Subject: Force gauge for our 20-ton shop press

Hello,

We build hydraulic shop presses for garages and repair shops. We need a liquid-filled dial gauge that turns the cylinder's oil pressure into pressing force, so that the operator can watch the load while pumping. We expect to fit about 20,000 a year.

The ram is 60 mm in diameter. The scale must show metric and US tons and run to at least 25 metric tons, because users do go over the rating. The gauge must survive that load. Errors should stay within half a ton, legible from 1 m, and the 20-ton limit must stand out. There is no electricity at the press. Expect up to 50 pressings a day, with a hard pressure drop whenever a stuck part breaks free.

The port faces the operator. It is G1/2 with a flat washer at the bottom, for a standard EN 837-1 stem, and our fitters use a 22 mm spanner at about 50 N m. During fitting there is 100 mm free all round the port's centre. Afterwards a cover goes on, only 25 mm above that centre; below it there is plenty of room. Please keep the gauge under 120 mm across and 0.75 kg.

The presses stand in unheated workshops, -15 to +50 °C, and get hosed down, so we ask for IP65. If something inside bursts, nothing may fly at the operator.

We aim at a works cost of 12 euros. A damaged gauge may be replaced whole. Our instrument works has machine tools, presses, joining, finishing and assembly. Outside firms supply castings, forgings, mouldings in plastic and rubber, extrusions, sheet work, springs, heat treatment, plating and catalogue parts.

Regards,
Purchasing, press division

# The design

**What the press asks of the gauge**

1. **Scale to 28 t.** I want the daily 20 t at no more than three quarters of the scale, which needs at least 26.7 t. I take 28 t, which puts 20 t at 71%. The ram's area is π × 30² = 2,827 mm², so 28 t (275 kN) is 971 bar and 20 t is 694 bar. The US scale ends at 30 tons.

2. **The stem sits 32.5 mm above the dial's centre.** A central stem would put half of a 108 mm gauge, 54 mm, above the port, where only 25 mm is free. Offset, it stands 54 - 32.5 = 21.5 mm above. During fitting it sweeps 54 + 32.5 = 86.5 mm, inside the free 100 mm. The offset also leaves room for the measuring parts beside and below the stem.

**Turning 971 bar into 270 degrees**

3. **A coiled Bourdon tube, not a piston.** Even a 3 mm piston would push with 7.07 mm² × 97.1 MPa = 686 N, and its seal's friction would show as error. A tube has no moving seal. One turn of my tube would open by only 2.9 × 360 / 1,195 = 0.9 degrees, so I wind 3.3 turns at 11 mm radius. I estimate 2.9 degrees of opening at full scale. At 58 mm from the coil's axis that gives 2.9 mm of travel.

4. **Tube of 42CrMo4, 3.5 x 4 mm with a 0.6 mm wall.** I estimate 570 MPa in its bore at full pressure, against a yield of 1,200 MPa, and 800 MPa where brazing has tempered it. These figures need testing. Pressure pushes the tube out of its end piece with 11.5 mm² × 97.1 MPa = 1.1 kN. Over 5 mm of brazed depth and 12.1 mm of girth that is 18 MPa.

5. **Sector and pinion.** A 6 mm crank turns 2.9 mm of travel into 28 degrees. A sector cut from a 154-tooth wheel drives a 16-tooth pinion, and 28 × 9.625 gives 270 degrees. A phosphor-bronze hairspring holds the gear teeth and link pins on one flank, so their play does not show.

6. **Two adjustments.** Small differences in drawn tube change its travel, by an estimated +29 to -23%. A slide therefore moves the link's pivot 1.8 mm either way on its 6 mm crank, which takes up 30% more or less travel. That is only just enough, so I must measure drawn tube before release and lengthen the slot if it spreads wider. Squeezing or spreading a loop in the link sets zero. Both can be reached with dial and pointer fitted, before the case goes on.

7. **Columns as stops.** The two columns that space the movement's plates also stop the sector, at zero and 34 degrees beyond the scale's end. The pointer rests 4 degrees up the scale, so its first division is short.

**Shock, oil and a burst**

8. **A 0.6 mm jet in the inlet** slows the pressure drop when a part breaks free. Silicone oil damps the pointer; glycerine would be too stiff at -15 °C. The 0.169 l of oil fills 80% of the room, and the air above it takes up expansion.

9. **A rubber plug in the back wall is the way out.** Its 8 mm hole has (8 / 0.6)² = 178 times the jet's area. Oil at 971 bar leaves the jet only about √971 = 31 times as fast as 1 bar drives it out of the hole, so a burst tube should not feed oil faster than it escapes. The plug should let go at about 1 bar, towards the press. At 1 bar the 3 mm polycarbonate window carries about 37 MPa (1.26 × 0.1 × 51.5² / 3²), under its yield of about 60 MPa. Glass could splinter.

**A light case that carries no pipe load**

10. **Drawn stainless case, 0.76 mm.** A brass case with 3 mm walls would weigh about 0.34 kg more and take the gauge to 1.0 kg. The sheet case is clamped to the socket between a 2.28 mm plate and a raised land, and an O-ring surrounds the land.

11. **The brass socket has to take the spanner and the pressure.** If oil reaches the full 17.5 mm nose, it pushes with 23.4 kN. The thread holds that over 12 mm of full length; counting half of it as metal, the shear is 23,400 / (π × 19.8 × 6) = 63 MPa, against about 0.58 × 140 = 81 MPa at yield. At the bore's surface, though, pressure alone gives 97.1 × 18² / (18² - 4.2²) = 103 MPa. Whether this local yielding settles, and how long the crossing 2 mm hole lasts, must be worked out; if they fail, the socket needs a stronger alloy. The 22 mm square stands clear behind the case, so tightening torque stays out of the sheet.

12. **Bezel rolled shut.** A screwed or bayonet ring would allow repair but needs thicker metal and formed threads or lugs. You replace damaged gauges, so the 12 euro aim decides for 0.46 mm sheet rolled behind the case's flange.

**Making 20,000 a year**

- Socket: hot forged in brass CW617N, then machined. Cutting it from a 44 x 29 mm bar would turn about 0.5 kg of brass into chips. Forging asks for 5 degrees of draft on the head.
- Case and bezel: blanked, drawn and pierced, with rounded bends. Holes come after drawing so that they keep their shape.
- Plates, link, sector, slide, dial, pointer and clamp plate: blanked. Bearings are reamed; the sector's teeth are hobbed from its reamed hole.
- Pinion shaft, sector arbor, collet, pointer hub and restrictor: turned. The pinion is hobbed, so the shaft beside it stays below the teeth's root.
- Columns, dial post and link screws: cold headed, which wastes little metal.
- Tube: wound annealed, then hardened and tempered on its arbor. End piece: milled from flat bar.
- Window: injection moulded with 1 degree of draft and its gate under the bezel. Plug: compression moulded.
- Hairspring: coiled from flat wire.
- Bought: M2 and M3 screws, O-rings 100 x 2.5 and 33 x 1.5, and oil.

**Assembly, from the pressure joint outwards**

1. Braze tube, socket and end piece under 700 °C in a jig that places the link's pin. Wash, proof test and fit the restrictor.
2. Rivet columns and post into the base plate. Set in the pinion shaft with its hairspring, and the sector with slide and link. Solder the spring's outer eye and rivet on the top plate.
3. Butt the movement against the socket's milled wall, screw it down and join the link to the end piece.
4. Fit the dial. Push on the pointer over an anvil, then set span and zero against a master gauge.
5. Add O-ring, case, clamp plate and screws from behind.
6. Add O-ring, window and bezel from the front; press down and roll the skirt.
7. Fill through the back hole, plug it, and check zero and tightness.

**Check against the brief**

- Under 120 mm across: met, 108 mm.
- 25 mm above the port, 100 mm free for fitting: met with the gauge upright, 21.5 and 86.5 mm. The washer's thickness must be chosen so that the stem tightens in that position.
- Port and spanner: met, G1/2 stem and 22 mm square. At 50 N m the 18 mm neck sees 44 MPa in shear, against 81 at yield.
- Under 0.75 kg: met, 0.6 kg nominal; I work out 0.66 kg filled.
- At least 25 t: met, the scales end at 28 metric and 30 US tons. Both units: missed as it stands, since the dial names neither. Survival at 25 t is to be tested, once the socket's bore is worked out.
- Half a ton of error: missed at worst, and to be tested. I expect about 0.2 t from the linkage. Below 0.4 t the pointer stays on its stop. It stands 2.7 mm off the dial, so reading from 20 degrees aside adds about 0.2 t. At -15 °C the tube is about 1% stiffer than at 20 °C: another 0.2 t at 20 t, 0.6 t in all. The pointer must sit nearer the dial and the linkage run truer.
- Legible from 1 m: missed as it stands. After the short first one, divisions are at least 5.1 mm apart on their arcs, but the engraving has no numerals or unit names. These are to be added, then tested.
- 20-ton limit stands out: missed. It has only the bold tick of every fifth ton and needs a coloured mark.
- No electricity: met.
- 50 pressings a day with hard drops: tube, braze and movement life to be tested.
- -15 to +50 °C and IP65: to be tested.
- Burst away from the operator: to be tested, above all the plug's release pressure.
- 20,000 a year: the processes suit it.
- 12 euros: not costed, which must be done before release. Forged socket, drawn case, blanked movement parts and rolled bezel serve it.

Still open: the thin back wall makes the case no handle. I estimate that a 50 N push on it uses 0.6 of the wall's yield, so about 80 N would bend it. Either the wall is stiffened, or you agree that fitters turn the gauge only by its square. The gauge cannot be opened for repair, as you replace it whole.

design.py (build123d, millimetres) builds the pieces and their assembly, and ends with product, the parts list, where each made piece names the folder of its shop programs. Its other words: bodies: what moves as one, the first standing still; joins: how the copies of a body hold; joints: a tree, each at 0 in the pose drawn; holds_by: the pair that keeps a setting, or hand, or load; flexible: thin and springy; stops: copies that meet at the end of a range; loops: pins that close a linkage; couples: gears, screws, belts and cables; springs: their two ends; order: each copy with the way it comes from, and how far; show: about six seconds of the product at work; stands: false if it is held, hung or bolted down; mounted: what a wall, door or bench holds; set: formed after fitting; flexes: a piece that bends as the hinge; part_of: the larger machine; yearly: how many are made in a year; spec: the ratings, loads, sizes and flows of such a product; fills: oil, gas, sand, potting or vacuum in a vessel, not drawn; tolerances: datums, sizes and fits that matter, by piece.

FILE: design.py
"""Liquid-filled Bourdon gauge for a 20-ton shop press: 0 to 28 t on a 60 mm ram (971 bar), G1/2 B at the back."""
from math import acos, asin, atan2, cos, degrees, radians, sin, tan

from build123d import *

# Heights (_Z) run along the pointer's axis from the back of the case; angles count from 3 o'clock, anticlockwise.
ORIGIN = Vector(0, 0)
BASE = (Align.CENTER, Align.CENTER, Align.MIN)


def polar(radius, angle):
    return Vector(radius, 0).rotate(Axis.Z, angle)


def bearing(way):
    return degrees(atan2(way.Y, way.X))


# Bezel, case and window
BEZEL_R, BEZEL_T, SIGHT_R = 54, 0.46, 47.5
LIP_Z, LIP_W, DISH, CROWN_R = 35, 0.8, 22, 2.5
NOTCH_W, NOTCH_Z, NOTCH_R = 9, 25, 2
CASE_R = 50
CASE_T, BACK_CORNER_R = 0.76, 3
MOUTH_R, FLANGE_Z, MOUTH_Z, FLANGE_CORNER_R = 53.3, 20, 31, 1.25
RING_BORE, RING_CORD, RING_SQUEEZED = 100, 2.5, 2
WINDOW_R, WINDOW_T, SKIRT_T, SKIRT_BEVEL, WINDOW_DRAFT = 52.25, 3, 2.8, 20, 1
BRIM_R, RIM_TRIM, RIDGE_W = 53.2, 0.1, 2.2  # the case's rim is trimmed up to 0.1 high
GATE_X, GATE_FLAT_W = 53, 12  # a flat on the brim leaves room for the gate's vestige
WINDOW_Z = LIP_Z - BEZEL_T
RING_R, RING_Z = (RING_BORE + RING_CORD) / 2, FLANGE_Z + CASE_T + RING_SQUEEZED / 2
SKIRT_H = WINDOW_Z - RING_Z - RING_SQUEEZED / 2 / cos(radians(SKIRT_BEVEL))
PLUG_AT, PLUG_HOLE, PLUG_HEAD_D, PLUG_HEAD_H = Vector(-29, 29), 8, 12, 1.5  # in the air above the oil
PLUG_GRIP, PLUG_BEAD, PLUG_L, PLUG_WALL = 0.2, 0.4, 3, 1.2

# Socket; the stem is G1/2 B to ISO 228 and EN 837-1, with its 22 mm square
STEM_AT, STEM_END_Z = Vector(0, 32.5), -45
THREAD_D, THREAD_PITCH, SHANK_L, THREAD_RELIEF = 20.955, 1.814, 20, 4
NOSE_D, NOSE_L = 17.5, 3  # EN 837-1
SPIGOT_D, SPIGOT_L = 6, 3  # EN 837-1 spigot; it is the restrictor's head, so that a stock drill reaches the bore's end
SQUARE, SQUARE_CORNER_R, SQUARE_PLAY, NECK_D = 22, 4, 0.2, 18
CORNER_D, CORNER_END_Z, CORNER_BREAK = 25, -4, 0.3  # outside the case the square's corners are turned
SQUARE_Z = STEM_END_Z + SHANK_L
THREAD_Z = STEM_END_Z + NOSE_L, SQUARE_Z - THREAD_RELIEF
SEAT_Z, SEAT_SPAN, LAND_R, LAND_H, SEAL_CORD = CASE_T, 15, 12, 1.2, 1.5  # the case bears on the land, the O-ring lies round it
HEAD_W, HEAD_Z, LEDGE_Z, LEDGE_Y, FORGE_DRAFT = 28.4, 11, 10, 3, 5
HEAD_L = SEAT_SPAN + HEAD_W
CLAMP_W, CLAMP_T = 30, 2.28
PILLAR_L, PILLAR_W, PILLAR_Y = 19, 7.4, 7
BORE_L, BORE_TAPPED, CROSS_HOLE_D = 50, 8.5, 2
RESTRICTOR_D, RESTRICTOR_PITCH, RESTRICTOR_L, RELIEF_D, RELIEF_L = 5, 0.8, 7, 3.8, 1.5
JET_D, JET_SLOT, WELL_D = 0.6, 0.8, 2
CASE_SCREWS, MOVEMENT_SCREWS = [(-16.5, 0), (16.5, 0)], [(-8, -8.5), (8, -8.5)]  # from the stem's axis
M2_HOLE, M3_HOLE, M2_CLEAR, M3_CLEAR = (2, 0.4, 4.2, 5.4), (3, 0.5, 5.8, 7.3), 2.4, 3.4  # thread, pitch, tapped and drilled depth
SCREW_HEADS = {2: (4, 1.6), 3: (5.6, 2.4)}  # ISO 7045: diameter, height

# Dial: the first division is short, because the movement rests on its zero stop
DIAL_R, DIAL_T, DIAL_Z, DIAL_HOLE = 48, 0.76, 25, 6
DIAL_SCREWS, POST_AT = [Vector(-6.5, 39.5), Vector(6.5, 39.5)], Vector(-14, -35.5)
INDEX_ANGLE, INDEX_W, INDEX_DEPTH = 262.5, 6, 1.5
SCALE_START, SWEEP, ZERO = 225, 270, 221
TONS, US_TONS, US_TON, FULL_BAR = 28, 30, 0.9072, 971
FINE_LINE, BOLD_LINE, ARC_LINE = 0.4, 0.8, 0.5  # widths of the 90 degree grooves
METRIC_SCALE, US_SCALE = (32.6, 28.7, 27.4), (33.8, 37.1, 38.4)  # radii of arc, short ticks, long ticks

# Pointer and hub
POINTER_T, POINTER_Z, BOSS_D, NEEDLE_L, NEEDLE_W, POINT_W = 0.46, 28.5, 8.6, 37, 2.9, 1.2
TAIL_L, TAIL_FLARE, TAIL_CORNER_R = 18.3, [(-3.5, 1.65), (-10.5, 3.25), (-16.8, 6.5)], 1.6
HUB_D, HUB_HEAD_H, HUB_NECK_D, HUB_L = 5.2, 0.4, 4, 2
HUB_BORE = 2.15
TAPER, TAPER_GRIP = 1 / 30, 0.001  # pushed on with 60 N, 0.03 past first touch, over an anvil under the shaft

# Movement
MODULE, PINION_TEETH, WHEEL_TEETH, SECTOR_TEETH = 0.3, 16, 154, 17
SHIFT, BACKLASH, PRESSURE_ANGLE = 0.3, 0.03, 20
RATIO, TRAVEL = WHEEL_TEETH / PINION_TEETH, 300  # the pointer's travel from zero stop to overload stop
SWING, FAN = TRAVEL / RATIO, 180 * SECTOR_TEETH / WHEEL_TEETH
ARBOR_ANGLE = 225
ARBOR_AT = polar(MODULE * (PINION_TEETH + WHEEL_TEETH) / 2, ARBOR_ANGLE)
PLATE_T, PLATE_GAP, PLATE_EYE_R = 1.21, 11, 3.5
END_PLAY, RUNNING_PLAY, PRESS = 0.4, 0.05, 0.06  # sector and collet are pressed on knurls
FLOOR_Z, BASE_TOP = LEDGE_Z + PLATE_T, STEM_AT.Y + LEDGE_Y  # the base plate's top edge butts on the ledge's milled wall, which squares it
BASE_OUTLINE = [(14.5, BASE_TOP, 3), (-14.5, BASE_TOP, 3), (-14.5, 12, 8), (-20.5, 5.5, 5), (-22.5, -20, 4), (-17.5, -28, 5),
                (-19.5, -39.5, 3), (-10, -39.5, 3), (-7, -22.5, 5), (6, -20, 4), (6, 11, 8), (14.5, 20, 5)]
PIVOT_HOLE, SHAFT_D, PINION_Z, PINION_W, SHAFT_TIP_Z = 2.5, 3.5, 15, 3.5, 29.9
ARBOR_HOLE, ARBOR_D, ARBOR_COLLAR_D, ARBOR_COLLAR_H = 2, 3, 4.5, 1.5
COLUMN_D, COLUMN_REACH, POST_D, RIVET_D, RIVET_HEAD_D, RIVET_HEAD_H = 4, 20, 4.5, 2.5, 3.8, 0.8
COLUMN_SPREAD = SWING / 2 + FAN + degrees(asin(COLUMN_D / 2 / COLUMN_REACH))  # the columns are the sector's stops
COLUMNS = [ARBOR_AT + polar(COLUMN_REACH, ARBOR_ANGLE - 180 + side * COLUMN_SPREAD) for side in (-1, 1)]
SECTOR_T, SECTOR_BOSS_R = 1.52, 4
CRANK, CRANK_W, CRANK_ANGLE, SLOT_W, SLOT_RANGE = 6, 7, 190, 2.2, 1.8  # 30% of span either way
SLIDE_T, SLIDE_W, SLIDE_SPAN = 1.9, 5.2, 5
SECTOR_ANGLE = ARBOR_ANGLE - 180 - SWING / 2
PINION_ANGLE = ARBOR_ANGLE + 180 / PINION_TEETH + TRAVEL / 2
CRANK_AT, SPAN_SCREW_AT = (ARBOR_AT + polar(r, SECTOR_ANGLE + CRANK_ANGLE) for r in (CRANK, CRANK + SLIDE_SPAN))
COLLET_D, COLLET_L, SOLDER_GAP = 5.5, 2.5, 0.02
HAIR_T, HAIR_W, HAIR_STEP, HAIR_HALF_TURNS, HAIR_EYE = 0.1, 0.8, 0.45, 14, 300
COLLET_Z = PINION_Z - COLLET_L
HAIR_Z = COLLET_Z + HAIR_W
GROOVE_D, GROOVE_W = 3.5, 1
GROOVES = HAIR_Z - FLOOR_Z, PLATE_GAP - HAIR_Z + FLOOR_Z  # a column takes the hairspring's eye either way up

# Bourdon tube, end piece and link
# At full pressure the coil opens by 2.9 degrees against the hairspring. Its bore then carries 570 MPa, against a yield
# of 1200, and of 800 where brazing has tempered it. The stock is drawn to 0.03 on wall and axes: +29 to -23% of travel.
TUBE_W, TUBE_H, TUBE_WALL, TUBE_CORNER_R, TUBE_Z = 3.5, 4, 0.6, 1.7, 5
LEG_ANGLE, LEG_START, LEG_L, ARM_L = -20, 14, 24, 50
COIL_R, COIL_PITCH, COIL_WRAP = 11, 4.3, 1195
BRAZE_GAP, POCKET_DEPTH = 0.07, 5
END_W, END_H, END_BODY_L, END_PIN, END_L = 6.5, 7, 8, 12, 15
ARM_ANGLE, LINK_Z = LEG_ANGLE - COIL_WRAP, TUBE_Z + COIL_PITCH * COIL_WRAP / 360
SECTOR_Z = LINK_Z - SLIDE_T - SECTOR_T
ROOT_AT = STEM_AT + polar(LEG_START, LEG_ANGLE)
COIL_AT = ROOT_AT + Vector(LEG_L, -COIL_R).rotate(Axis.Z, LEG_ANGLE)
END_AT = COIL_AT + Vector(ARM_L - POCKET_DEPTH, COIL_R).rotate(Axis.Z, ARM_ANGLE)
TIP_AT = END_AT + polar(END_PIN, ARM_ANGLE)
LINK_T, LINK_W, LINK_EYE_D, LINK_HOLE, LINK_PLAY = 0.76, 3, 5.3, 3, 0.05
PIN_SPAN = (TIP_AT - CRANK_AT).length
LINK_L = PIN_SPAN - LINK_PLAY  # the link is pulled, so both pins bear on the far side of its eyes
LOOP_W, LOOP_GAP, LOOP_H = 7, 3, 4  # the link's loop is squeezed or spread to set the zero
SHOULDER_D, SHOULDER_L, PIN_HEAD_D, PIN_HEAD_H = LINK_HOLE - LINK_PLAY, 1, 4.4, 1.4
PIN_L, PIN_NECK_D, PIN_NECK_L = 3.2, 1.5, 0.5  # the neck is the thread's relief
DRIVER_W, DRIVER_DEPTH = 0.6, 0.7


def rounded(*corners):
    """Adds a polygon of corners (x, y) or (x, y, radius) to the sketch."""
    Polygon(*[c[:2] for c in corners], align=None)
    for x, y, radius in (c for c in corners if len(c) == 3):
        fillet(vertices().sort_by_distance((x, y, 0))[0], radius)


def turned(*corners):
    """A solid of revolution from its half section (radius, z)."""
    with BuildPart() as body:
        with BuildSketch(Plane.XZ):
            rounded(*corners)
        revolve(axis=Axis.Z)
    return body.part


def blind_hole(d, depth):
    """A drilled hole with its point, going down from z = 0."""
    return turned((0, 0), (0, -depth - 0.3 * d), (d / 2, -depth), (d / 2, 0))


def tapped_hole(d, pitch, tapped, drilled):
    core = d - pitch
    return turned((0, 0), (0, -drilled - 0.3 * core), (core / 2, -drilled), (core / 2, -tapped), (d / 2, -tapped), (d / 2, 0))


def case_section():
    """The outer and inner line of the drawn wall, from the axis to the rim."""
    r, t = FLANGE_CORNER_R, CASE_T
    outer = [(0, 0), (CASE_R, 0, BACK_CORNER_R), (CASE_R, FLANGE_Z, r), (MOUTH_R, FLANGE_Z, r + t), (MOUTH_R, MOUTH_Z)]
    inner = [(0, t), (CASE_R - t, t, BACK_CORNER_R - t), (CASE_R - t, FLANGE_Z + t, r + t), (MOUTH_R - t, FLANGE_Z + t, r), (MOUTH_R - t, MOUTH_Z)]
    return outer, inner


def stem_opening():
    """The square and the two screw holes, in case and clamp plate."""
    with BuildSketch() as opening:
        RectangleRounded(SQUARE + 2 * SQUARE_PLAY, SQUARE + 2 * SQUARE_PLAY, SQUARE_CORNER_R + SQUARE_PLAY)
        with Locations(*CASE_SCREWS):
            Circle(M3_CLEAR / 2)
    return opening.sketch


def make_case():
    outer, inner = case_section()
    with BuildPart() as case:
        add(turned(*outer, *inner[::-1]))
        with BuildSketch():
            with Locations(STEM_AT):
                add(stem_opening())
            with Locations(PLUG_AT):
                Circle(PLUG_HOLE / 2)
        extrude(amount=CASE_T, mode=Mode.SUBTRACT)
    return case.part


def bezel_crown():
    """The outer and inner line of the dished front, from the flat lip to the skirt."""
    slope, inside = tan(radians(DISH)), BEZEL_R - BEZEL_T
    bend, inner_bend = SIGHT_R + LIP_W, SIGHT_R + LIP_W + BEZEL_T * tan(radians(DISH / 2))
    outer = [(bend, LIP_Z, 1.5), (BEZEL_R, LIP_Z + (BEZEL_R - bend) * slope, CROWN_R)]
    inner = [(inner_bend, WINDOW_Z, 1.5 + BEZEL_T), (inside, WINDOW_Z + (inside - inner_bend) * slope, CROWN_R - BEZEL_T)]
    return outer, inner


def make_bezel(skirt_end=None):
    """As rolled behind the case's flange; with skirt_end, as drawn, straight down to that height."""
    outer, inner = bezel_crown()
    inside = BEZEL_R - BEZEL_T
    roll_r = inside - MOUTH_R + FLANGE_CORNER_R + CASE_T
    if skirt_end:
        outer, inner = outer + [(BEZEL_R, skirt_end)], inner + [(inside, skirt_end)]
    else:
        edge = inside - roll_r - 0.2
        outer += [(BEZEL_R, FLANGE_Z - BEZEL_T, roll_r + BEZEL_T), (edge, FLANGE_Z - BEZEL_T)]
        inner += [(inside, FLANGE_Z, roll_r), (edge, FLANGE_Z)]
    with BuildPart() as bezel:
        add(turned((SIGHT_R, WINDOW_Z), *inner, *outer[::-1], (SIGHT_R, LIP_Z)))
        with BuildSketch(Plane.XZ):
            RectangleRounded(NOTCH_W, 2 * NOTCH_Z, NOTCH_R)
        extrude(amount=-BEZEL_R, mode=Mode.SUBTRACT)
    return bezel.part


def make_window():
    """The bezel's crown bears on the ridge until the brim seats on the case's rim; the skirt's bevel then squeezes the O-ring into its corner."""
    draft, inside, seat = tan(radians(WINDOW_DRAFT)), WINDOW_R - SKIRT_T, MOUTH_Z + RIM_TRIM - WINDOW_Z
    bevel = [(r, (r - RING_R) * tan(radians(SKIRT_BEVEL)) - SKIRT_H) for r in (inside + SKIRT_H * draft, WINDOW_R - SKIRT_H * draft)]
    brim = [(WINDOW_R + seat * draft, seat, 0.35), (BRIM_R + seat * draft, seat), (BRIM_R, 0)]
    skirt_r, corner_z, hollow_r = bezel_crown()[1][-1]
    crest_r, crest_h = skirt_r - hollow_r, corner_z - hollow_r / tan(radians(45 - DISH / 2)) + hollow_r - WINDOW_Z
    ridge = [(crest_r + side * RIDGE_W, z, 0.6) for side, z in ((0.5, 0), (0.25, crest_h), (-0.25, crest_h), (-0.5, 0))]
    with BuildPart() as window:
        with BuildSketch(Plane.XZ):
            rounded((0, 0), (0, -WINDOW_T), (inside, -WINDOW_T, 1), *bevel, *brim, *ridge)
        revolve(axis=Axis.Z)
        with Locations(Pos(GATE_X, 0) * Rot(0, WINDOW_DRAFT, 0)):
            Box(1, GATE_FLAT_W, 2 * SKIRT_H, align=(Align.MIN, Align.CENTER, Align.CENTER), mode=Mode.SUBTRACT)
    return window.part


def make_window_ring():
    with BuildPart() as ring:
        Torus(RING_R, RING_CORD / 2)
    return ring.part


def make_socket_ring():
    """The O-ring as it is stretched round the socket's land."""
    path = SlotCenterToCenter(SEAT_SPAN, 2 * LAND_R + SEAL_CORD).wire()
    with BuildPart() as ring:
        with BuildSketch(Plane(path @ 0, z_dir=path % 0)):
            Circle(SEAL_CORD / 2)
        sweep(path=path)
    return ring.part


def make_clamp_plate():
    """Keeps the thin back wall flat on the O-ring between the two screws."""
    with BuildPart() as plate:
        with BuildSketch():
            SlotCenterToCenter(SEAT_SPAN, CLAMP_W)
            add(stem_opening(), mode=Mode.SUBTRACT)
        extrude(amount=CLAMP_T)
    return plate.part


def make_fill_plug():
    """Buttons into the back wall; its bead is ramped both ways, so that it blows out at about 1 bar if the tube bursts."""
    neck, waist = PLUG_HOLE / 2 + PLUG_GRIP, CASE_T - 0.1
    bead, hollow = neck + PLUG_BEAD, neck - PLUG_WALL
    with BuildPart() as plug:
        with BuildSketch(Plane.XZ):
            rounded((0, -PLUG_HEAD_H), (PLUG_HEAD_D / 2, -PLUG_HEAD_H, 1), (PLUG_HEAD_D / 2, 0), (neck, 0), (neck, waist),
                    (bead, waist + 1.5 * PLUG_BEAD), (bead, waist + 2.5 * PLUG_BEAD), (neck - PLUG_BEAD, PLUG_L), (hollow, PLUG_L), (hollow - 0.2, 0, 0.6), (0, 0))
        revolve(axis=Axis.Z)
    return plug.part


def socket_head(top):
    """The forged head, with the pillar that carries the dial."""
    with BuildPart() as head:
        with BuildSketch(Plane.XY.offset(SEAT_Z)):
            SlotOverall(HEAD_L, HEAD_W)
        extrude(amount=HEAD_Z - SEAT_Z, taper=FORGE_DRAFT)
        with BuildSketch(Plane.XY.offset(HEAD_Z)):
            with Locations((0, PILLAR_Y)):
                SlotOverall(PILLAR_L, PILLAR_W)
        extrude(amount=top - HEAD_Z, taper=FORGE_DRAFT)
        rim, root = faces().filter_by(Plane.XY).sort_by(Axis.Z)[1].wires().sort_by(SortBy.LENGTH)[::-1]
        fillet(root.edges(), 1.2)
        fillet(rim.edges(), 1)
    return head.part


def stem_profile():
    """The turned outline (radius, z), from the sealing face to the square's full corners."""
    r, nose, neck, (first, last) = THREAD_D / 2, NOSE_D / 2, NECK_D / 2, THREAD_Z
    return [(nose, STEM_END_Z), (nose, first), (r, first + (r - nose) * tan(radians(30))),
            (r, last), (neck, last + 2 * (r - neck)), (neck, SQUARE_Z, 0.4), (CORNER_D / 2 - CORNER_BREAK, SQUARE_Z),
            (CORNER_D / 2, SQUARE_Z + CORNER_BREAK), (CORNER_D / 2, CORNER_END_Z), (SQUARE * 0.7, CORNER_END_Z + 1.5)]


def tube_seat():
    """The brazing slot for either end of the tube."""
    with BuildSketch() as seat:
        RectangleRounded(TUBE_W + 2 * BRAZE_GAP, TUBE_H + 2 * BRAZE_GAP, TUBE_CORNER_R + BRAZE_GAP)
    return seat.sketch


def make_socket():
    root = Plane(polar(LEG_START, LEG_ANGLE) + (0, 0, TUBE_Z), x_dir=polar(1, LEG_ANGLE + 90), z_dir=polar(1, LEG_ANGLE))
    with BuildPart() as socket:
        add(turned((0, STEM_END_Z), *stem_profile(), (SQUARE * 0.7, SEAT_Z), (0, SEAT_Z)))
        with BuildSketch():
            RectangleRounded(SQUARE, SQUARE, SQUARE_CORNER_R)
        extrude(amount=-STEM_END_Z, both=True, mode=Mode.INTERSECT)
        add(socket_head(DIAL_Z))
        with BuildSketch(Plane.XY.offset(SEAT_Z)):
            Circle(HEAD_L)
            SlotCenterToCenter(SEAT_SPAN, 2 * LAND_R, mode=Mode.SUBTRACT)
        extrude(amount=LAND_H, mode=Mode.SUBTRACT)
        with Locations((0, LEDGE_Y, LEDGE_Z)):
            Box(HEAD_L, HEAD_W, DIAL_Z, align=(Align.CENTER, Align.MAX, Align.MIN), mode=Mode.SUBTRACT)
        with Locations(Pos(0, 0, STEM_END_Z) * Rot(180, 0, 0)):
            add(tapped_hole(RESTRICTOR_D, RESTRICTOR_PITCH, BORE_TAPPED, BORE_L), mode=Mode.SUBTRACT)
        with BuildSketch(root):
            add(tube_seat())
        extrude(amount=HEAD_W, mode=Mode.SUBTRACT)
        with Locations(root):
            add(blind_hole(CROSS_HOLE_D, LEG_START), mode=Mode.SUBTRACT)
        with Locations(*[Pos(x, y, SEAT_Z) * Rot(180, 0, 0) for x, y in CASE_SCREWS], *[Pos(x, y, LEDGE_Z) for x, y in MOVEMENT_SCREWS]):
            add(tapped_hole(*M3_HOLE), mode=Mode.SUBTRACT)
        with Locations(*[p - STEM_AT + (0, 0, DIAL_Z) for p in DIAL_SCREWS]):
            add(tapped_hole(*M2_HOLE), mode=Mode.SUBTRACT)
    return socket.part


def make_restrictor():
    """M5 jet screw; z = 0 is the seat of its head."""
    r = RESTRICTOR_D / 2
    with BuildPart() as restrictor:
        add(turned((0, -SPIGOT_L), *stepped(-SPIGOT_L, (SPIGOT_D, 0), (RELIEF_D, RELIEF_L), (RESTRICTOR_D, RESTRICTOR_L - 0.5)),
                   (r - 0.5, RESTRICTOR_L), (0, RESTRICTOR_L)))
        with Locations((0, 0, RESTRICTOR_L)):
            add(blind_hole(WELL_D, RESTRICTOR_L), mode=Mode.SUBTRACT)
        Hole(JET_D / 2)
        with Locations((0, 0, -SPIGOT_L)):
            Box(SPIGOT_D, JET_SLOT, JET_SLOT, align=BASE, mode=Mode.SUBTRACT)
    return restrictor.part


def make_bourdon_tube():
    """Oval tube: a leg, a clockwise helix about the origin and a straight arm."""
    with BuildSketch() as section:
        RectangleRounded(TUBE_W, TUBE_H, TUBE_CORNER_R)
        RectangleRounded(TUBE_W - 2 * TUBE_WALL, TUBE_H - 2 * TUBE_WALL, TUBE_CORNER_R - TUBE_WALL, mode=Mode.SUBTRACT)
    start = Plane((0, COIL_R, 0), x_dir=(0, 1, 0), z_dir=(1, 0, 0))
    end = Plane(Pos(0, 0, LINK_Z - TUBE_Z) * Rot(0, 0, -COIL_WRAP) * start.location)
    coil = Rot(0, 0, 90) * Helix(COIL_PITCH, LINK_Z - TUBE_Z, COIL_R, lefthand=True)
    with BuildPart() as tube:
        sweep(start * section.sketch, coil, is_frenet=True)
        extrude(start * section.sketch, amount=LEG_L, dir=-start.z_dir)
        extrude(end * section.sketch, amount=ARM_L, dir=end.z_dir)
    return tube.part


def make_end_piece():
    with BuildPart() as end:
        Box(END_L, END_W, END_H, align=(Align.MIN, Align.CENTER, Align.CENTER))
        with Locations((END_BODY_L, 0)):
            Box(END_L, END_W, END_H, align=(Align.MIN, Align.CENTER, Align.MIN), mode=Mode.SUBTRACT)
        with BuildSketch(Plane.YZ):
            add(tube_seat())
        extrude(amount=POCKET_DEPTH, mode=Mode.SUBTRACT)
        with Locations((END_PIN, 0)):
            Hole(1)  # M2
    return end.part


def make_link():
    with BuildPart() as link:
        with BuildSketch():
            Rectangle(LINK_L, LINK_W)
            with GridLocations(LINK_L, 0, 2, 1):
                Circle(LINK_EYE_D / 2)
            Rectangle(LOOP_W, LOOP_H, align=(Align.CENTER, Align.MIN))
            with Locations((0, LOOP_H)):
                Circle(LOOP_W / 2)
            SlotCenterPoint(ORIGIN, (0, LOOP_H), LOOP_GAP, mode=Mode.SUBTRACT)
            fillet([v for v in vertices() if abs(abs(v.Y) - LINK_W / 2) < 0.01], 1.5)
            with GridLocations(LINK_L, 0, 2, 1):
                Circle(LINK_HOLE / 2, mode=Mode.SUBTRACT)
        extrude(amount=LINK_T)
    return link.part


def make_link_screw():
    """M2 shoulder screw; z = 0 is the shoulder's seat."""
    top = SHOULDER_L + PIN_HEAD_H
    with BuildPart() as screw:
        add(turned((0, -PIN_L), (1, -PIN_L), (1, -PIN_NECK_L), (PIN_NECK_D / 2, -PIN_NECK_L), (PIN_NECK_D / 2, 0), (SHOULDER_D / 2, 0),
                   (SHOULDER_D / 2, SHOULDER_L), (PIN_HEAD_D / 2, SHOULDER_L), (PIN_HEAD_D / 2, top, 0.3), (0, top)))
        with Locations((0, 0, top - DRIVER_DEPTH)):
            Box(PIN_HEAD_D, DRIVER_W, DRIVER_DEPTH, align=BASE, mode=Mode.SUBTRACT)
    return screw.part


def tooth_gap(teeth, shift):
    """The gap between two involute teeth, centred on +x."""
    pitch_r = MODULE * teeth / 2
    base_r, root_r = pitch_r * cos(radians(PRESSURE_ANGLE)), pitch_r + (shift - 1.25) * MODULE

    def involute(r):
        pressure = acos(base_r / r)
        return degrees(tan(pressure) - pressure)

    half_gap = 90 / teeth + degrees((BACKLASH / 2 - shift * MODULE * tan(radians(PRESSURE_ANGLE))) / pitch_r)
    radii = max(base_r, root_r), pitch_r + shift * MODULE, pitch_r + (shift + 1.1) * MODULE
    angles = [half_gap + involute(r) - involute(pitch_r) for r in radii]
    with BuildSketch() as gap:
        with BuildLine():
            flank = ThreePointArc(*map(polar, radii, angles))
            if root_r < base_r:
                Line(polar(root_r, angles[0]), flank @ 0)
            Polyline(flank @ 1, (radii[-1] + MODULE, 0), (root_r, 0), polar(root_r, angles[0]))
        make_face()
        mirror(about=Plane.XZ)
    return gap.sketch


def sector_blank():
    """Fan toward +x, and the tail in whose slot the span slide runs."""
    near, far = CRANK - SLOT_RANGE, CRANK + SLOT_RANGE + SLIDE_SPAN
    with BuildSketch() as blank:
        Circle(MODULE * (WHEEL_TEETH / 2 + 1 - SHIFT))
        Polygon(ORIGIN, polar(2 * COLUMN_REACH, -FAN), polar(2 * COLUMN_REACH, FAN), align=None, mode=Mode.INTERSECT)
        Circle(SECTOR_BOSS_R)
        SlotCenterPoint(polar(far / 2, CRANK_ANGLE), polar(far, CRANK_ANGLE), CRANK_W)
        fillet([v for v in vertices() if abs(Vector(v).length - SECTOR_BOSS_R) < 0.01], 2)
        SlotCenterPoint(polar((near + far) / 2, CRANK_ANGLE), polar(far, CRANK_ANGLE), SLOT_W, mode=Mode.SUBTRACT)
        Circle(ARBOR_D / 2, mode=Mode.SUBTRACT)
    return blank.sketch


def make_sector():
    with BuildPart() as sector:
        with BuildSketch():
            add(sector_blank())
            with PolarLocations(0, SECTOR_TEETH + 1, -FAN, 2 * FAN, endpoint=True):
                add(tooth_gap(WHEEL_TEETH, -SHIFT), mode=Mode.SUBTRACT)
        extrude(amount=SECTOR_T)
    return sector.part


def make_span_slide():
    """Carries the link's pivot. Both its screws run in the sector's slot; the outer one clamps it from behind, with the dial on."""
    with BuildPart() as slide:
        with BuildSketch():
            SlotCenterToCenter(SLIDE_SPAN, SLIDE_W)
        extrude(amount=SLIDE_T)
        with GridLocations(SLIDE_SPAN, 0, 2, 1):
            Hole(1)  # M2
    return slide.part


def stepped(start, *steps):
    """The outline (radius, z) of a shaft from z = start: each step is a diameter (two for a lead-in) and the height at which it ends."""
    starts = [start] + [step[-1] for step in steps]
    return list(dict.fromkeys(p for (*d, z), z0 in zip(steps, starts) for p in ((d[0] / 2, z0), (d[-1] / 2, z))))


def pointed(profile, c=0.3):
    """The same outline with both ends chamfered."""
    (r0, z0), *middle, (r1, z1) = profile
    return [(r0 - c, z0), (r0, z0 + c), *middle, (r1, z1 - c), (r1 - c, z1)]


def taper(z):
    """The diameter of the hub's bore, z above the pointer's seat."""
    return HUB_BORE - z * TAPER


LOW_SHOULDER, HIGH_SHOULDER, PIVOT_END = FLOOR_Z + END_PLAY / 2, FLOOR_Z + PLATE_GAP - END_PLAY / 2, LEDGE_Z - 0.5
PIVOT_D, PIVOT_TOP, TAPER_Z = PIVOT_HOLE - RUNNING_PLAY, FLOOR_Z + PLATE_GAP + PLATE_T + 0.5, POINTER_Z - HUB_L - 1
SHAFT = pointed(stepped(PIVOT_END, (PIVOT_D, LOW_SHOULDER), (SHAFT_D - 0.3, SHAFT_D + PRESS, COLLET_Z), (SHAFT_D + PRESS, PINION_Z),
                        (MODULE * (PINION_TEETH + 2 + 2 * SHIFT), PINION_Z + PINION_W), (SHAFT_D, HIGH_SHOULDER), (PIVOT_D, PIVOT_TOP),
                        (PIVOT_D, taper(TAPER_Z - POINTER_Z) + TAPER_GRIP, TAPER_Z),
                        (*[taper(z - POINTER_Z) + TAPER_GRIP for z in (TAPER_Z, SHAFT_TIP_Z)], SHAFT_TIP_Z)))
ARBOR = pointed(stepped(PIVOT_END, (ARBOR_HOLE - RUNNING_PLAY, LOW_SHOULDER), (ARBOR_D, SECTOR_Z - ARBOR_COLLAR_H),
                        (ARBOR_COLLAR_D, SECTOR_Z), (ARBOR_D + PRESS, SECTOR_Z + SECTOR_T + 0.3), (ARBOR_D + PRESS, ARBOR_D - 0.3, HIGH_SHOULDER),
                        (ARBOR_HOLE - RUNNING_PLAY, PIVOT_TOP)))


def make_pinion_shaft():
    with BuildPart() as shaft:
        add(turned((0, PIVOT_END), *SHAFT, (0, SHAFT_TIP_Z)))
        with BuildSketch(Plane.XY.offset(PINION_Z)):
            with PolarLocations(0, PINION_TEETH, 180 / PINION_TEETH):
                add(tooth_gap(PINION_TEETH, SHIFT))
        extrude(amount=PINION_W, mode=Mode.SUBTRACT)
    return shaft.part


def make_sector_arbor():
    return turned((0, PIVOT_END), *ARBOR, (0, ARBOR[-1][1]))


def make_collet():
    with BuildPart() as collet:
        Cylinder(COLLET_D / 2, COLLET_L, align=BASE)
        Hole(SHAFT_D / 2)
    return collet.part


def hairspring_path():
    """Clockwise arcs (radius, angle) from the collet, the straight tail's length, and the eye round the second column."""
    radii = [(COLLET_D + HAIR_T) / 2 + SOLDER_GAP + k * HAIR_STEP for k in range(HAIR_HALF_TURNS + 1)]
    eye_r = (GROOVE_D + HAIR_T) / 2
    span, drop = COLUMNS[1], radii[-1] - eye_r  # after an even count of half turns the arc is centred on the shaft
    last = (degrees(asin(drop / span.length)) - bearing(span) - 90) % 360
    return [*[(r, 180) for r in radii[:-1]], (radii[-1], last)], (span.length ** 2 - drop ** 2) ** 0.5, (eye_r, HAIR_EYE)


def make_hairspring():
    """It opens as the pointer rises, so that its turns stay apart."""
    arcs, tail, (eye_r, eye_angle) = hairspring_path()
    with BuildPart() as spring:
        with BuildSketch():
            with BuildLine():
                run = CenterArc(ORIGIN, arcs[0][0], 0, -arcs[0][1])
                for radius, angle in arcs[1:]:
                    run = JernArc(run @ 1, run % 1, radius, -angle)
                run = Line(run @ 1, run @ 1 + (run % 1) * tail)
                JernArc(run @ 1, run % 1, eye_r, -eye_angle)
            trace(line_width=HAIR_T)
        extrude(amount=HAIR_W / 2, both=True)
    return spring.part


def movement_holes():
    """Reamed in both plates: (place, diameter)."""
    return [(ORIGIN, PIVOT_HOLE), (ARBOR_AT, ARBOR_HOLE), *[(p, RIVET_D) for p in COLUMNS]]


def make_base_plate():
    with BuildPart() as plate:
        with BuildSketch():
            rounded(*BASE_OUTLINE)
        extrude(amount=PLATE_T)
        for place, d in [*movement_holes(), (POST_AT, RIVET_D), *[(STEM_AT + p, M3_CLEAR) for p in MOVEMENT_SCREWS]]:
            with Locations(place):
                Hole(d / 2)
    return plate.part


def make_top_plate():
    with BuildPart() as plate:
        with BuildSketch():
            Polygon(*[tuple(p)[:2] for p in (ORIGIN, COLUMNS[1], ARBOR_AT, COLUMNS[0])], align=None)
            offset(amount=PLATE_EYE_R)
        extrude(amount=PLATE_T)
        for place, d in movement_holes():
            with Locations(place):
                Hole(d / 2)
    return plate.part


def rivet_end():
    """A spigot through a plate under z = 0 with its set head, from the axis outward."""
    end = -PLATE_T - RIVET_HEAD_H
    return [(0, end), (RIVET_HEAD_D / 2, end, 0.5), (RIVET_HEAD_D / 2, -PLATE_T), (RIVET_D / 2, -PLATE_T), (RIVET_D / 2, 0)]


def column_grooves():
    with BuildPart() as grooves:
        with Locations(*[(0, 0, z) for z in GROOVES]):
            Cylinder(COLUMN_D, GROOVE_W)
            Cylinder(GROOVE_D / 2, GROOVE_W, mode=Mode.SUBTRACT)
    return grooves.part


def make_column():
    with BuildPart() as column:
        add(turned(*rivet_end(), (COLUMN_D / 2, 0), (COLUMN_D / 2, PLATE_GAP / 2), (0, PLATE_GAP / 2)))
        mirror(about=Plane.XY.offset(PLATE_GAP / 2))
        add(column_grooves(), mode=Mode.SUBTRACT)
    return column.part


def make_dial_post():
    top = DIAL_Z - FLOOR_Z
    with BuildPart() as post:
        add(turned(*rivet_end(), (POST_D / 2, 0), (POST_D / 2, top), (0, top)))
        with Locations((0, 0, top)):
            add(tapped_hole(*M2_HOLE), mode=Mode.SUBTRACT)
    return post.part


def ticks():
    """Both scales, a ton to a division: (angle, radius on the arc, radius at the free end, width)."""
    for (arc, short, long), count, unit in (METRIC_SCALE, TONS, 1), (US_SCALE, US_TONS, US_TON):
        for ton in range(count + 1):
            bold = ton % 5 == 0 or ton == count
            yield min(ZERO, SCALE_START - SWEEP * ton * unit / TONS), arc, long if bold else short, BOLD_LINE if bold else FINE_LINE


def dial_blank():
    with BuildSketch() as blank:
        Circle(DIAL_R)
        with PolarLocations(DIAL_R, 1, INDEX_ANGLE):
            RectangleRounded(2 * INDEX_DEPTH, INDEX_W, 0.5, mode=Mode.SUBTRACT)
        Circle(DIAL_HOLE / 2, mode=Mode.SUBTRACT)
        with Locations(*DIAL_SCREWS, POST_AT):
            Circle(M2_CLEAR / 2, mode=Mode.SUBTRACT)
    return blank.sketch


def groove(length, width):
    """What a 90 degree engraving point cuts along x from the origin, under z = DIAL_T."""
    with BuildPart() as cut:
        with BuildSketch(Plane.XY.offset(DIAL_T)):
            SlotCenterPoint((length / 2, 0), (length, 0), width)
        extrude(amount=-width / 2 + 0.01, taper=45)
    return cut.part


def make_dial():
    with BuildPart() as dial:
        extrude(dial_blank(), DIAL_T)
        with BuildSketch(Plane.XZ.rotated((0, 0, SCALE_START - SWEEP))):
            with Locations((METRIC_SCALE[0], DIAL_T), (US_SCALE[0], DIAL_T)):
                Polygon((-ARC_LINE / 2, 0), (0, -ARC_LINE / 2), (ARC_LINE / 2, 0), align=None)
        revolve(axis=Axis.Z, revolution_arc=SWEEP - SCALE_START + ZERO, mode=Mode.SUBTRACT)
        add([Rot(0, 0, angle) * Pos(arc, 0) * groove(end - arc, width) for angle, arc, end, width in ticks()], mode=Mode.SUBTRACT)
    return dial.part


def make_pointer():
    neck, point = TAIL_FLARE[0], NEEDLE_L - POINT_W / 2
    with BuildPart() as pointer:
        with BuildSketch():
            with BuildLine():
                Polyline((point, 0), (point, POINT_W / 2), (0, NEEDLE_W / 2), neck)
                ThreePointArc(*TAIL_FLARE)
                Line(RadiusArc(TAIL_FLARE[-1], (-TAIL_L, 0), -TAIL_L * 0.8) @ 1, (point, 0))
            make_face()
            fillet(vertices().sort_by(Axis.Y)[-1], TAIL_CORNER_R)
            mirror(about=Plane.XZ)
            Circle(BOSS_D / 2)
            with Locations((point, 0)):
                Circle(POINT_W / 2)
            Circle(HUB_NECK_D / 2, mode=Mode.SUBTRACT)
        extrude(amount=POINTER_T)
    return pointer.part


def make_pointer_hub():
    """z = 0 is the pointer's seat; the neck is riveted over it."""
    top = POINTER_T + HUB_HEAD_H
    return turned((taper(-HUB_L) / 2, -HUB_L), (HUB_D / 2, -HUB_L), (HUB_D / 2, 0), (HUB_NECK_D / 2, 0), (HUB_NECK_D / 2, POINTER_T),
                  (HUB_D / 2, POINTER_T), (HUB_D / 2, top, 0.2), (taper(top) / 2, top))


def make_screw(d, length):
    head_d, head_h = SCREW_HEADS[d]
    with BuildPart() as screw:
        add(turned((0, -length), (d / 2, -length), (d / 2, 0), (head_d / 2, 0), (head_d / 2, head_h, 0.55 * head_h), (0, head_h)))
        with BuildSketch(Plane.XY.offset(head_h)):
            Rectangle(0.6 * head_d, 0.16 * head_d)
            Rectangle(0.16 * head_d, 0.6 * head_d)
        extrude(amount=-0.6 * head_h, mode=Mode.SUBTRACT)
    return screw.part


def unwinding(pointer_angle):
    """Degrees by which the coil has opened when the pointer has turned so far from its stop."""
    crank = ARBOR_AT + polar(CRANK, SECTOR_ANGLE + CRANK_ANGLE + pointer_angle / RATIO) - COIL_AT
    arm = TIP_AT - COIL_AT
    corner = acos((arm.length ** 2 + crank.length ** 2 - PIN_SPAN ** 2) / (2 * arm.length * crank.length))
    return bearing(crank) + degrees(corner) - bearing(arm)


def place(at=ORIGIN, z=0, angle=0):
    """From the dial's own axes to the upright gauge, which faces -y."""
    return Pos(0, 0, BEZEL_R) * Rot(90, 0, 0) * Pos(at.X, at.Y, z) * Rot(0, 0, angle)


def spot(at, z):
    return list(place(at, z).position)


def way(angle):
    return [cos(radians(angle)), 0, sin(radians(angle))]

if __name__ == "__main__":
    column, link_screw = make_column(), make_link_screw()
    assembly = Compound(children=[
        place(STEM_AT) * make_socket(),  # Socket-1
        place() * make_case(),  # Case-1
        place() * make_bezel(),  # Bezel-1
        place(z=WINDOW_Z) * make_window(),  # Window-1
        place(z=RING_Z) * make_window_ring(),  # Window seal-1
        place(STEM_AT, SEAT_Z + LAND_H / 2) * make_socket_ring(),  # Socket seal-1
        place(STEM_AT, -CLAMP_T) * make_clamp_plate(),  # Clamp plate-1
        place(PLUG_AT, 0.05) * make_fill_plug(),  # Fill plug-1
        *[place(STEM_AT + p, -CLAMP_T) * Rot(180, 0, 0) * make_screw(3, 8) for p in CASE_SCREWS],  # Case screw, thread lock
        place(STEM_AT, STEM_END_Z) * make_restrictor(),  # Restrictor, thread lock-1
        place(COIL_AT, TUBE_Z, LEG_ANGLE) * make_bourdon_tube(),  # Bourdon tube-1
        place(END_AT, LINK_Z, ARM_ANGLE) * make_end_piece(),  # End piece-1
        place((CRANK_AT + TIP_AT) / 2, LINK_Z + (SHOULDER_L - LINK_T) / 2, bearing(TIP_AT - CRANK_AT)) * make_link(),  # Link-1
        *[place(p, LINK_Z) * link_screw for p in (CRANK_AT, TIP_AT)],  # Link screw, thread lock
        place((CRANK_AT + SPAN_SCREW_AT) / 2, LINK_Z - SLIDE_T, SECTOR_ANGLE + CRANK_ANGLE) * make_span_slide(),  # Span slide-1
        place(SPAN_SCREW_AT, SECTOR_Z) * Rot(180, 0, 0) * make_screw(2, 4),  # Span screw, thread lock-1
        place(z=LEDGE_Z) * make_base_plate(),  # Base plate-1
        place(z=FLOOR_Z + PLATE_GAP) * make_top_plate(),  # Top plate-1
        *[place(p, FLOOR_Z) * column for p in COLUMNS],  # Column
        place(POST_AT, FLOOR_Z) * make_dial_post(),  # Dial post-1
        *[place(STEM_AT + p, FLOOR_Z) * make_screw(3, 6) for p in MOVEMENT_SCREWS],  # Movement screw, thread lock
        place(ARBOR_AT) * make_sector_arbor(),  # Sector arbor-1
        place(ARBOR_AT, SECTOR_Z, SECTOR_ANGLE) * make_sector(),  # Sector-1
        place(angle=PINION_ANGLE) * make_pinion_shaft(),  # Pinion shaft-1
        place(z=COLLET_Z) * make_collet(),  # Collet-1
        place(z=HAIR_Z) * make_hairspring(),  # Hairspring-1
        place(z=DIAL_Z) * make_dial(),  # Dial-1
        *[place(p, DIAL_Z + DIAL_T) * make_screw(2, 4) for p in (*DIAL_SCREWS, POST_AT)],  # Dial screw, thread lock
        place(z=POINTER_Z) * make_pointer_hub(),  # Pointer hub-1
        place(z=POINTER_Z, angle=ZERO) * make_pointer(),  # Pointer-1
    ])

FRONT, BACK = [0, -1, 0], [0, 1, 0]
HAIR_ARCS, _, (EYE_R, _) = hairspring_path()
HAIR_ENDS = polar(HAIR_ARCS[0][0], 0), COLUMNS[1] + polar(EYE_R, -HAIR_ARCS[-1][1] - HAIR_EYE)
FULL_SCALE, OVERLOAD = unwinding(ZERO - SCALE_START + SWEEP), unwinding(TRAVEL)
product = {
    "name": "Liquid-filled hydraulic press pressure gauge, 0 to 28 t",
    "yearly": 20000,
    "part_of": "hydraulic shop press", "stands": False, "mounted": ["Socket-1"],
    "pieces": {
        "Socket": {"folder": "socket", "material": "brass CW617N", "finish": "brass", "threads": [
            {"male": True, "d": THREAD_D, "pitch": THREAD_PITCH, "from": [0, 0, THREAD_Z[0]], "to": [0, 0, THREAD_Z[1]]},
            {"male": False, "d": RESTRICTOR_D, "pitch": RESTRICTOR_PITCH, "from": [0, 0, STEM_END_Z], "to": [0, 0, STEM_END_Z + BORE_TAPPED]}]},
        "Case": {"folder": "case", "material": "stainless steel 304", "finish": "stainless steel"},
        "Bezel": {"folder": "bezel", "material": "stainless steel 304", "finish": "polished stainless steel", "set": True},
        "Window": {"folder": "window", "material": "PC", "finish": "clear"},
        "Window seal": {"bought": f"ORING {RING_BORE}x{RING_CORD}", "material": "rubber NBR"},
        "Socket seal": {"bought": f"O-ring 33 x {SEAL_CORD}", "material": "rubber NBR", "finish": "black rubber"},
        "Clamp plate": {"folder": "clamp_plate", "material": "stainless steel 304", "finish": "stainless steel"},
        "Fill plug": {"folder": "fill_plug", "material": "rubber NBR", "finish": "black rubber"},
        "Restrictor, thread lock": {"folder": "restrictor", "material": "brass C360", "finish": "brass", "threads": [
            {"male": True, "d": RESTRICTOR_D, "pitch": RESTRICTOR_PITCH, "from": [0, 0, RELIEF_L], "to": [0, 0, RESTRICTOR_L]}]},
        "Bourdon tube": {"folder": "bourdon_tube", "material": "alloy steel 42CrMo4", "finish": "steel", "flexible": True},
        "End piece": {"folder": "end_piece", "material": "brass C360", "finish": "brass",
                      "threads": [{"male": False, "d": 2, "pitch": 0.4, "from": [END_PIN, 0, 0], "to": [END_PIN, 0, -END_H / 2]}]},
        "Link": {"folder": "link", "material": "brass C260", "finish": "brass"},
        "Link screw, thread lock": {"folder": "link_screw", "material": "stainless steel 304", "finish": "stainless steel", "threads": [
            {"male": True, "d": 2, "pitch": 0.4, "from": [0, 0, -PIN_NECK_L], "to": [0, 0, -PIN_L]}]},
        "Base plate": {"folder": "base_plate", "material": "brass C260", "finish": "brass"},
        "Top plate": {"folder": "top_plate", "material": "brass C260", "finish": "brass"},
        "Column": {"folder": "column", "material": "brass C260", "finish": "brass", "set": True},
        "Dial post": {"folder": "dial_post", "material": "brass C260", "finish": "brass", "set": True},
        "Sector arbor": {"folder": "sector_arbor", "material": "stainless steel 303", "finish": "stainless steel"},
        "Sector": {"folder": "sector", "material": "brass C260", "finish": "brass"},
        "Span slide": {"folder": "span_slide", "material": "brass C260", "finish": "brass", "threads": [
            {"male": False, "d": 2, "pitch": 0.4, "from": [x, 0, SLIDE_T], "to": [x, 0, 0]} for x in (-SLIDE_SPAN / 2, SLIDE_SPAN / 2)]},
        "Pinion shaft": {"folder": "pinion_shaft", "material": "brass C360", "finish": "brass"},
        "Collet": {"folder": "collet", "material": "brass C360", "finish": "brass"},
        "Hairspring": {"folder": "hairspring", "material": "phosphor bronze", "finish": "bronze", "flexible": True},
        "Dial": {"folder": "dial", "material": "aluminium 5052-H32", "finish": "black paint", "inside": "aluminium"},
        "Pointer hub": {"folder": "pointer_hub", "material": "brass C260", "finish": "nickel", "set": True},
        "Pointer": {"folder": "pointer", "material": "aluminium 5052-H32", "finish": "white paint"},
        "Case screw, thread lock": {"bought": "ISO7045 M3x8", "material": "stainless steel 304", "finish": "stainless steel"},
        "Movement screw, thread lock": {"bought": "ISO7045 M3x6", "material": "stainless steel 304", "finish": "stainless steel"},
        "Dial screw, thread lock": {"bought": "ISO7045 M2x4", "material": "stainless steel 304", "finish": "stainless steel"},
        "Span screw, thread lock": {"bought": "ISO7045 M2x4", "material": "stainless steel 304", "finish": "stainless steel"},
    },
    "bodies": {
        "frame": ["Socket-1"],
        "tip": ["End piece-1", "Link screw, thread lock-2"],
        "link": ["Link-1"],
        "sector": ["Sector-1", "Sector arbor-1", "Span slide-1", "Span screw, thread lock-1", "Link screw, thread lock-1"],
        "pointer": ["Pinion shaft-1", "Collet-1", "Hairspring-1", "Pointer hub-1", "Pointer-1"],  # the hairspring opens, its outer end stays
    },
    "joins": [
        ["Bourdon tube-1", "Socket-1", "solder"], ["End piece-1", "Bourdon tube-1", "solder"],  # silver-brazed by induction, under 700 C
        ["Hairspring-1", "Collet-1", "solder"],  # its outer eye is sprung into the groove of Column-2 and soldered too
        *[[f"Column-{k}", plate, "stake"] for k in (1, 2) for plate in ("Base plate-1", "Top plate-1")],
        ["Dial post-1", "Base plate-1", "stake"], ["Pointer hub-1", "Pointer-1", "stake"],
        ["Sector-1", "Sector arbor-1", "press"], ["Collet-1", "Pinion shaft-1", "press"],
        ["Pointer hub-1", "Pinion shaft-1", "press"],  # a self-holding taper
        ["Bezel-1", "Case-1", "crimp"], ["Fill plug-1", "Case-1", "snap"],
    ],
    "joints": [  # span and zero are set once, at the span slide and the link's loop, and stand here as set
        {"name": "pressure", "type": "hinge", "on": "frame", "moves": "tip", "at": spot(COIL_AT, LINK_Z), "axis": FRONT,
         "range": [0, OVERLOAD], "flexes": "Bourdon tube-1", "holds_by": "load"},  # no pin: the coil opens about its axis
        {"name": "link", "type": "hinge", "on": "tip", "moves": "link", "at": spot(TIP_AT, LINK_Z + SHOULDER_L / 2), "axis": FRONT},
        {"name": "sector", "type": "hinge", "on": "frame", "moves": "sector", "at": spot(ARBOR_AT, LINK_Z), "axis": FRONT},
        {"name": "pointer", "type": "hinge", "on": "frame", "moves": "pointer", "at": spot(ORIGIN, LINK_Z), "axis": BACK},
    ],
    "springs": [{"copy": "Bourdon tube-1", "from": ["frame", spot(ROOT_AT, TUBE_Z)], "to": ["tip", spot(END_AT + polar(POCKET_DEPTH, ARM_ANGLE), LINK_Z)]},
                {"copy": "Hairspring-1", "from": ["frame", spot(HAIR_ENDS[1], HAIR_Z)], "to": ["pointer", spot(HAIR_ENDS[0], HAIR_Z)]}],
    "loops": [{"between": ["link", "sector"], "at": spot(CRANK_AT, LINK_Z + SHOULDER_L / 2), "axis": FRONT}],
    "couples": [{"follows": "pointer", "drive": "sector", "ratio": RATIO, "between": ["Pinion shaft-1", "Sector-1"]}],
    "stops": [{"joint": "pressure", "at": 0, "between": ["Sector-1", "Column-1"]},
              {"joint": "pressure", "at": OVERLOAD, "between": ["Sector-1", "Column-2"]}],
    "order": [
        {"put": ["Socket-1"]},
        {"put": ["Bourdon tube-1"], "from": way(LEG_ANGLE), "travel": 15},
        {"put": ["End piece-1"], "from": way(ARM_ANGLE), "travel": 10},  # both are brazed in a jig that places the tip's pin from the ledge
        {"put": ["Restrictor, thread lock-1"], "from": BACK, "travel": 12},
        {"group": "sector", "steps": [
            {"put": ["Sector arbor-1"]},
            {"put": ["Sector-1"], "from": FRONT, "travel": 12},
            {"put": ["Span slide-1"], "from": FRONT, "travel": 10},
            {"put": ["Span screw, thread lock-1"], "from": BACK, "travel": 12},  # dry; the lock is wicked in once the span is set
            {"put": ["Link-1"], "from": FRONT, "travel": 10},
            {"put": ["Link screw, thread lock-1"], "from": FRONT, "travel": 12}]},
        {"group": "pinion", "steps": [
            {"put": ["Collet-1"]},
            {"put": ["Hairspring-1"], "from": BACK, "travel": 5},
            {"put": ["Pinion shaft-1"], "from": FRONT, "travel": 10}]},
        {"group": "movement", "steps": [
            {"put": ["Base plate-1"]},
            {"put": ["Column-1", "Column-2", "Dial post-1"], "from": FRONT, "travel": 10},
            {"put": ["@pinion"], "from": FRONT, "travel": 20},
            {"put": ["@sector"], "from": FRONT, "travel": 25},
            {"put": ["Top plate-1"], "from": FRONT, "travel": 15}]},
        {"put": ["@movement"], "from": FRONT, "travel": 25},
        {"put": ["Movement screw, thread lock-1", "Movement screw, thread lock-2", "Link screw, thread lock-2"], "from": FRONT, "travel": 30},
        {"put": ["Dial-1"], "from": FRONT, "travel": 10},
        {"put": ["Dial screw, thread lock-1", "Dial screw, thread lock-2", "Dial screw, thread lock-3"], "from": FRONT, "travel": 12},
        {"group": "pointer", "steps": [{"put": ["Pointer hub-1"]}, {"put": ["Pointer-1"], "from": FRONT, "travel": 5}]},
        {"put": ["@pointer"], "from": FRONT, "travel": 10},  # then span and zero are set from behind, against a master gauge
        {"put": ["Socket seal-1"], "from": BACK, "travel": 55},
        {"put": ["Case-1"], "from": BACK, "travel": 85},
        {"put": ["Clamp plate-1"], "from": BACK, "travel": 55},
        {"put": ["Case screw, thread lock-1", "Case screw, thread lock-2"], "from": BACK, "travel": 60},
        {"put": ["Window seal-1"], "from": FRONT, "travel": 15},
        {"put": ["Window-1"], "from": FRONT, "travel": 15},
        {"put": ["Bezel-1"], "from": FRONT, "travel": 25},
        {"put": ["Fill plug-1"], "from": BACK, "travel": 10},  # after the oil has gone in through its hole
    ],
    "tolerances": {
        **{plate: {"datums": [[-5, -5, 0], [0, 0, PLATE_T / 2]],
                   "features": [{"at": [p.X, p.Y, PLATE_T / 2], "size": "H7", "position": 0.06} for p, _ in movement_holes()]}
           for plate in ("Base plate", "Top plate")},
        "Sector": {"datums": [[10, 0, 0], [0, 0, SECTOR_T / 2]], "features": [{"at": [0, 0, SECTOR_T / 2], "size": "H7", "position": 0.06}]},
    },
    "fills": [{"in": "Case-1", "of": "silicone oil", "litres": 0.169}],  # 80% of the room; it stands 21 above the centre, 24 at 60 C
    "show": [{"move": {"pressure": unwinding(95)}, "seconds": 1.2}, {"move": {"pressure": unwinding(190)}, "seconds": 1.2},
             {"move": {"pressure": FULL_SCALE}, "seconds": 1.6}, {"move": {"pressure": 0}, "seconds": 2}],
    "spec": {
        "size": [108, None, 108], "grams": 600, "ip": 65, "celsius": [-20, 60],
        "mates": [["Socket-1", "G1/2 male", spot(STEM_AT, SQUARE_Z), FRONT]],
        "flows": [{"of": "hydraulic oil", "bar": FULL_BAR, "in": spot(STEM_AT, STEM_END_Z - SPIGOT_L + JET_SLOT + 0.5),
                   "out": spot(END_AT + polar(POCKET_DEPTH - 1, ARM_ANGLE), LINK_Z), "bore": JET_D}],  # no outlet: the passage ends in the shut tip
        "work": [{"drive": "pressure", "by": "fluid", "out": "pointer", "travel": TRAVEL}],  # from stop to stop, 34 degrees past the scale's end
        "loads": [{"in": "Bourdon tube-1", "bar": FULL_BAR}, {"in": "Socket-1", "bar": FULL_BAR}],
    },
}
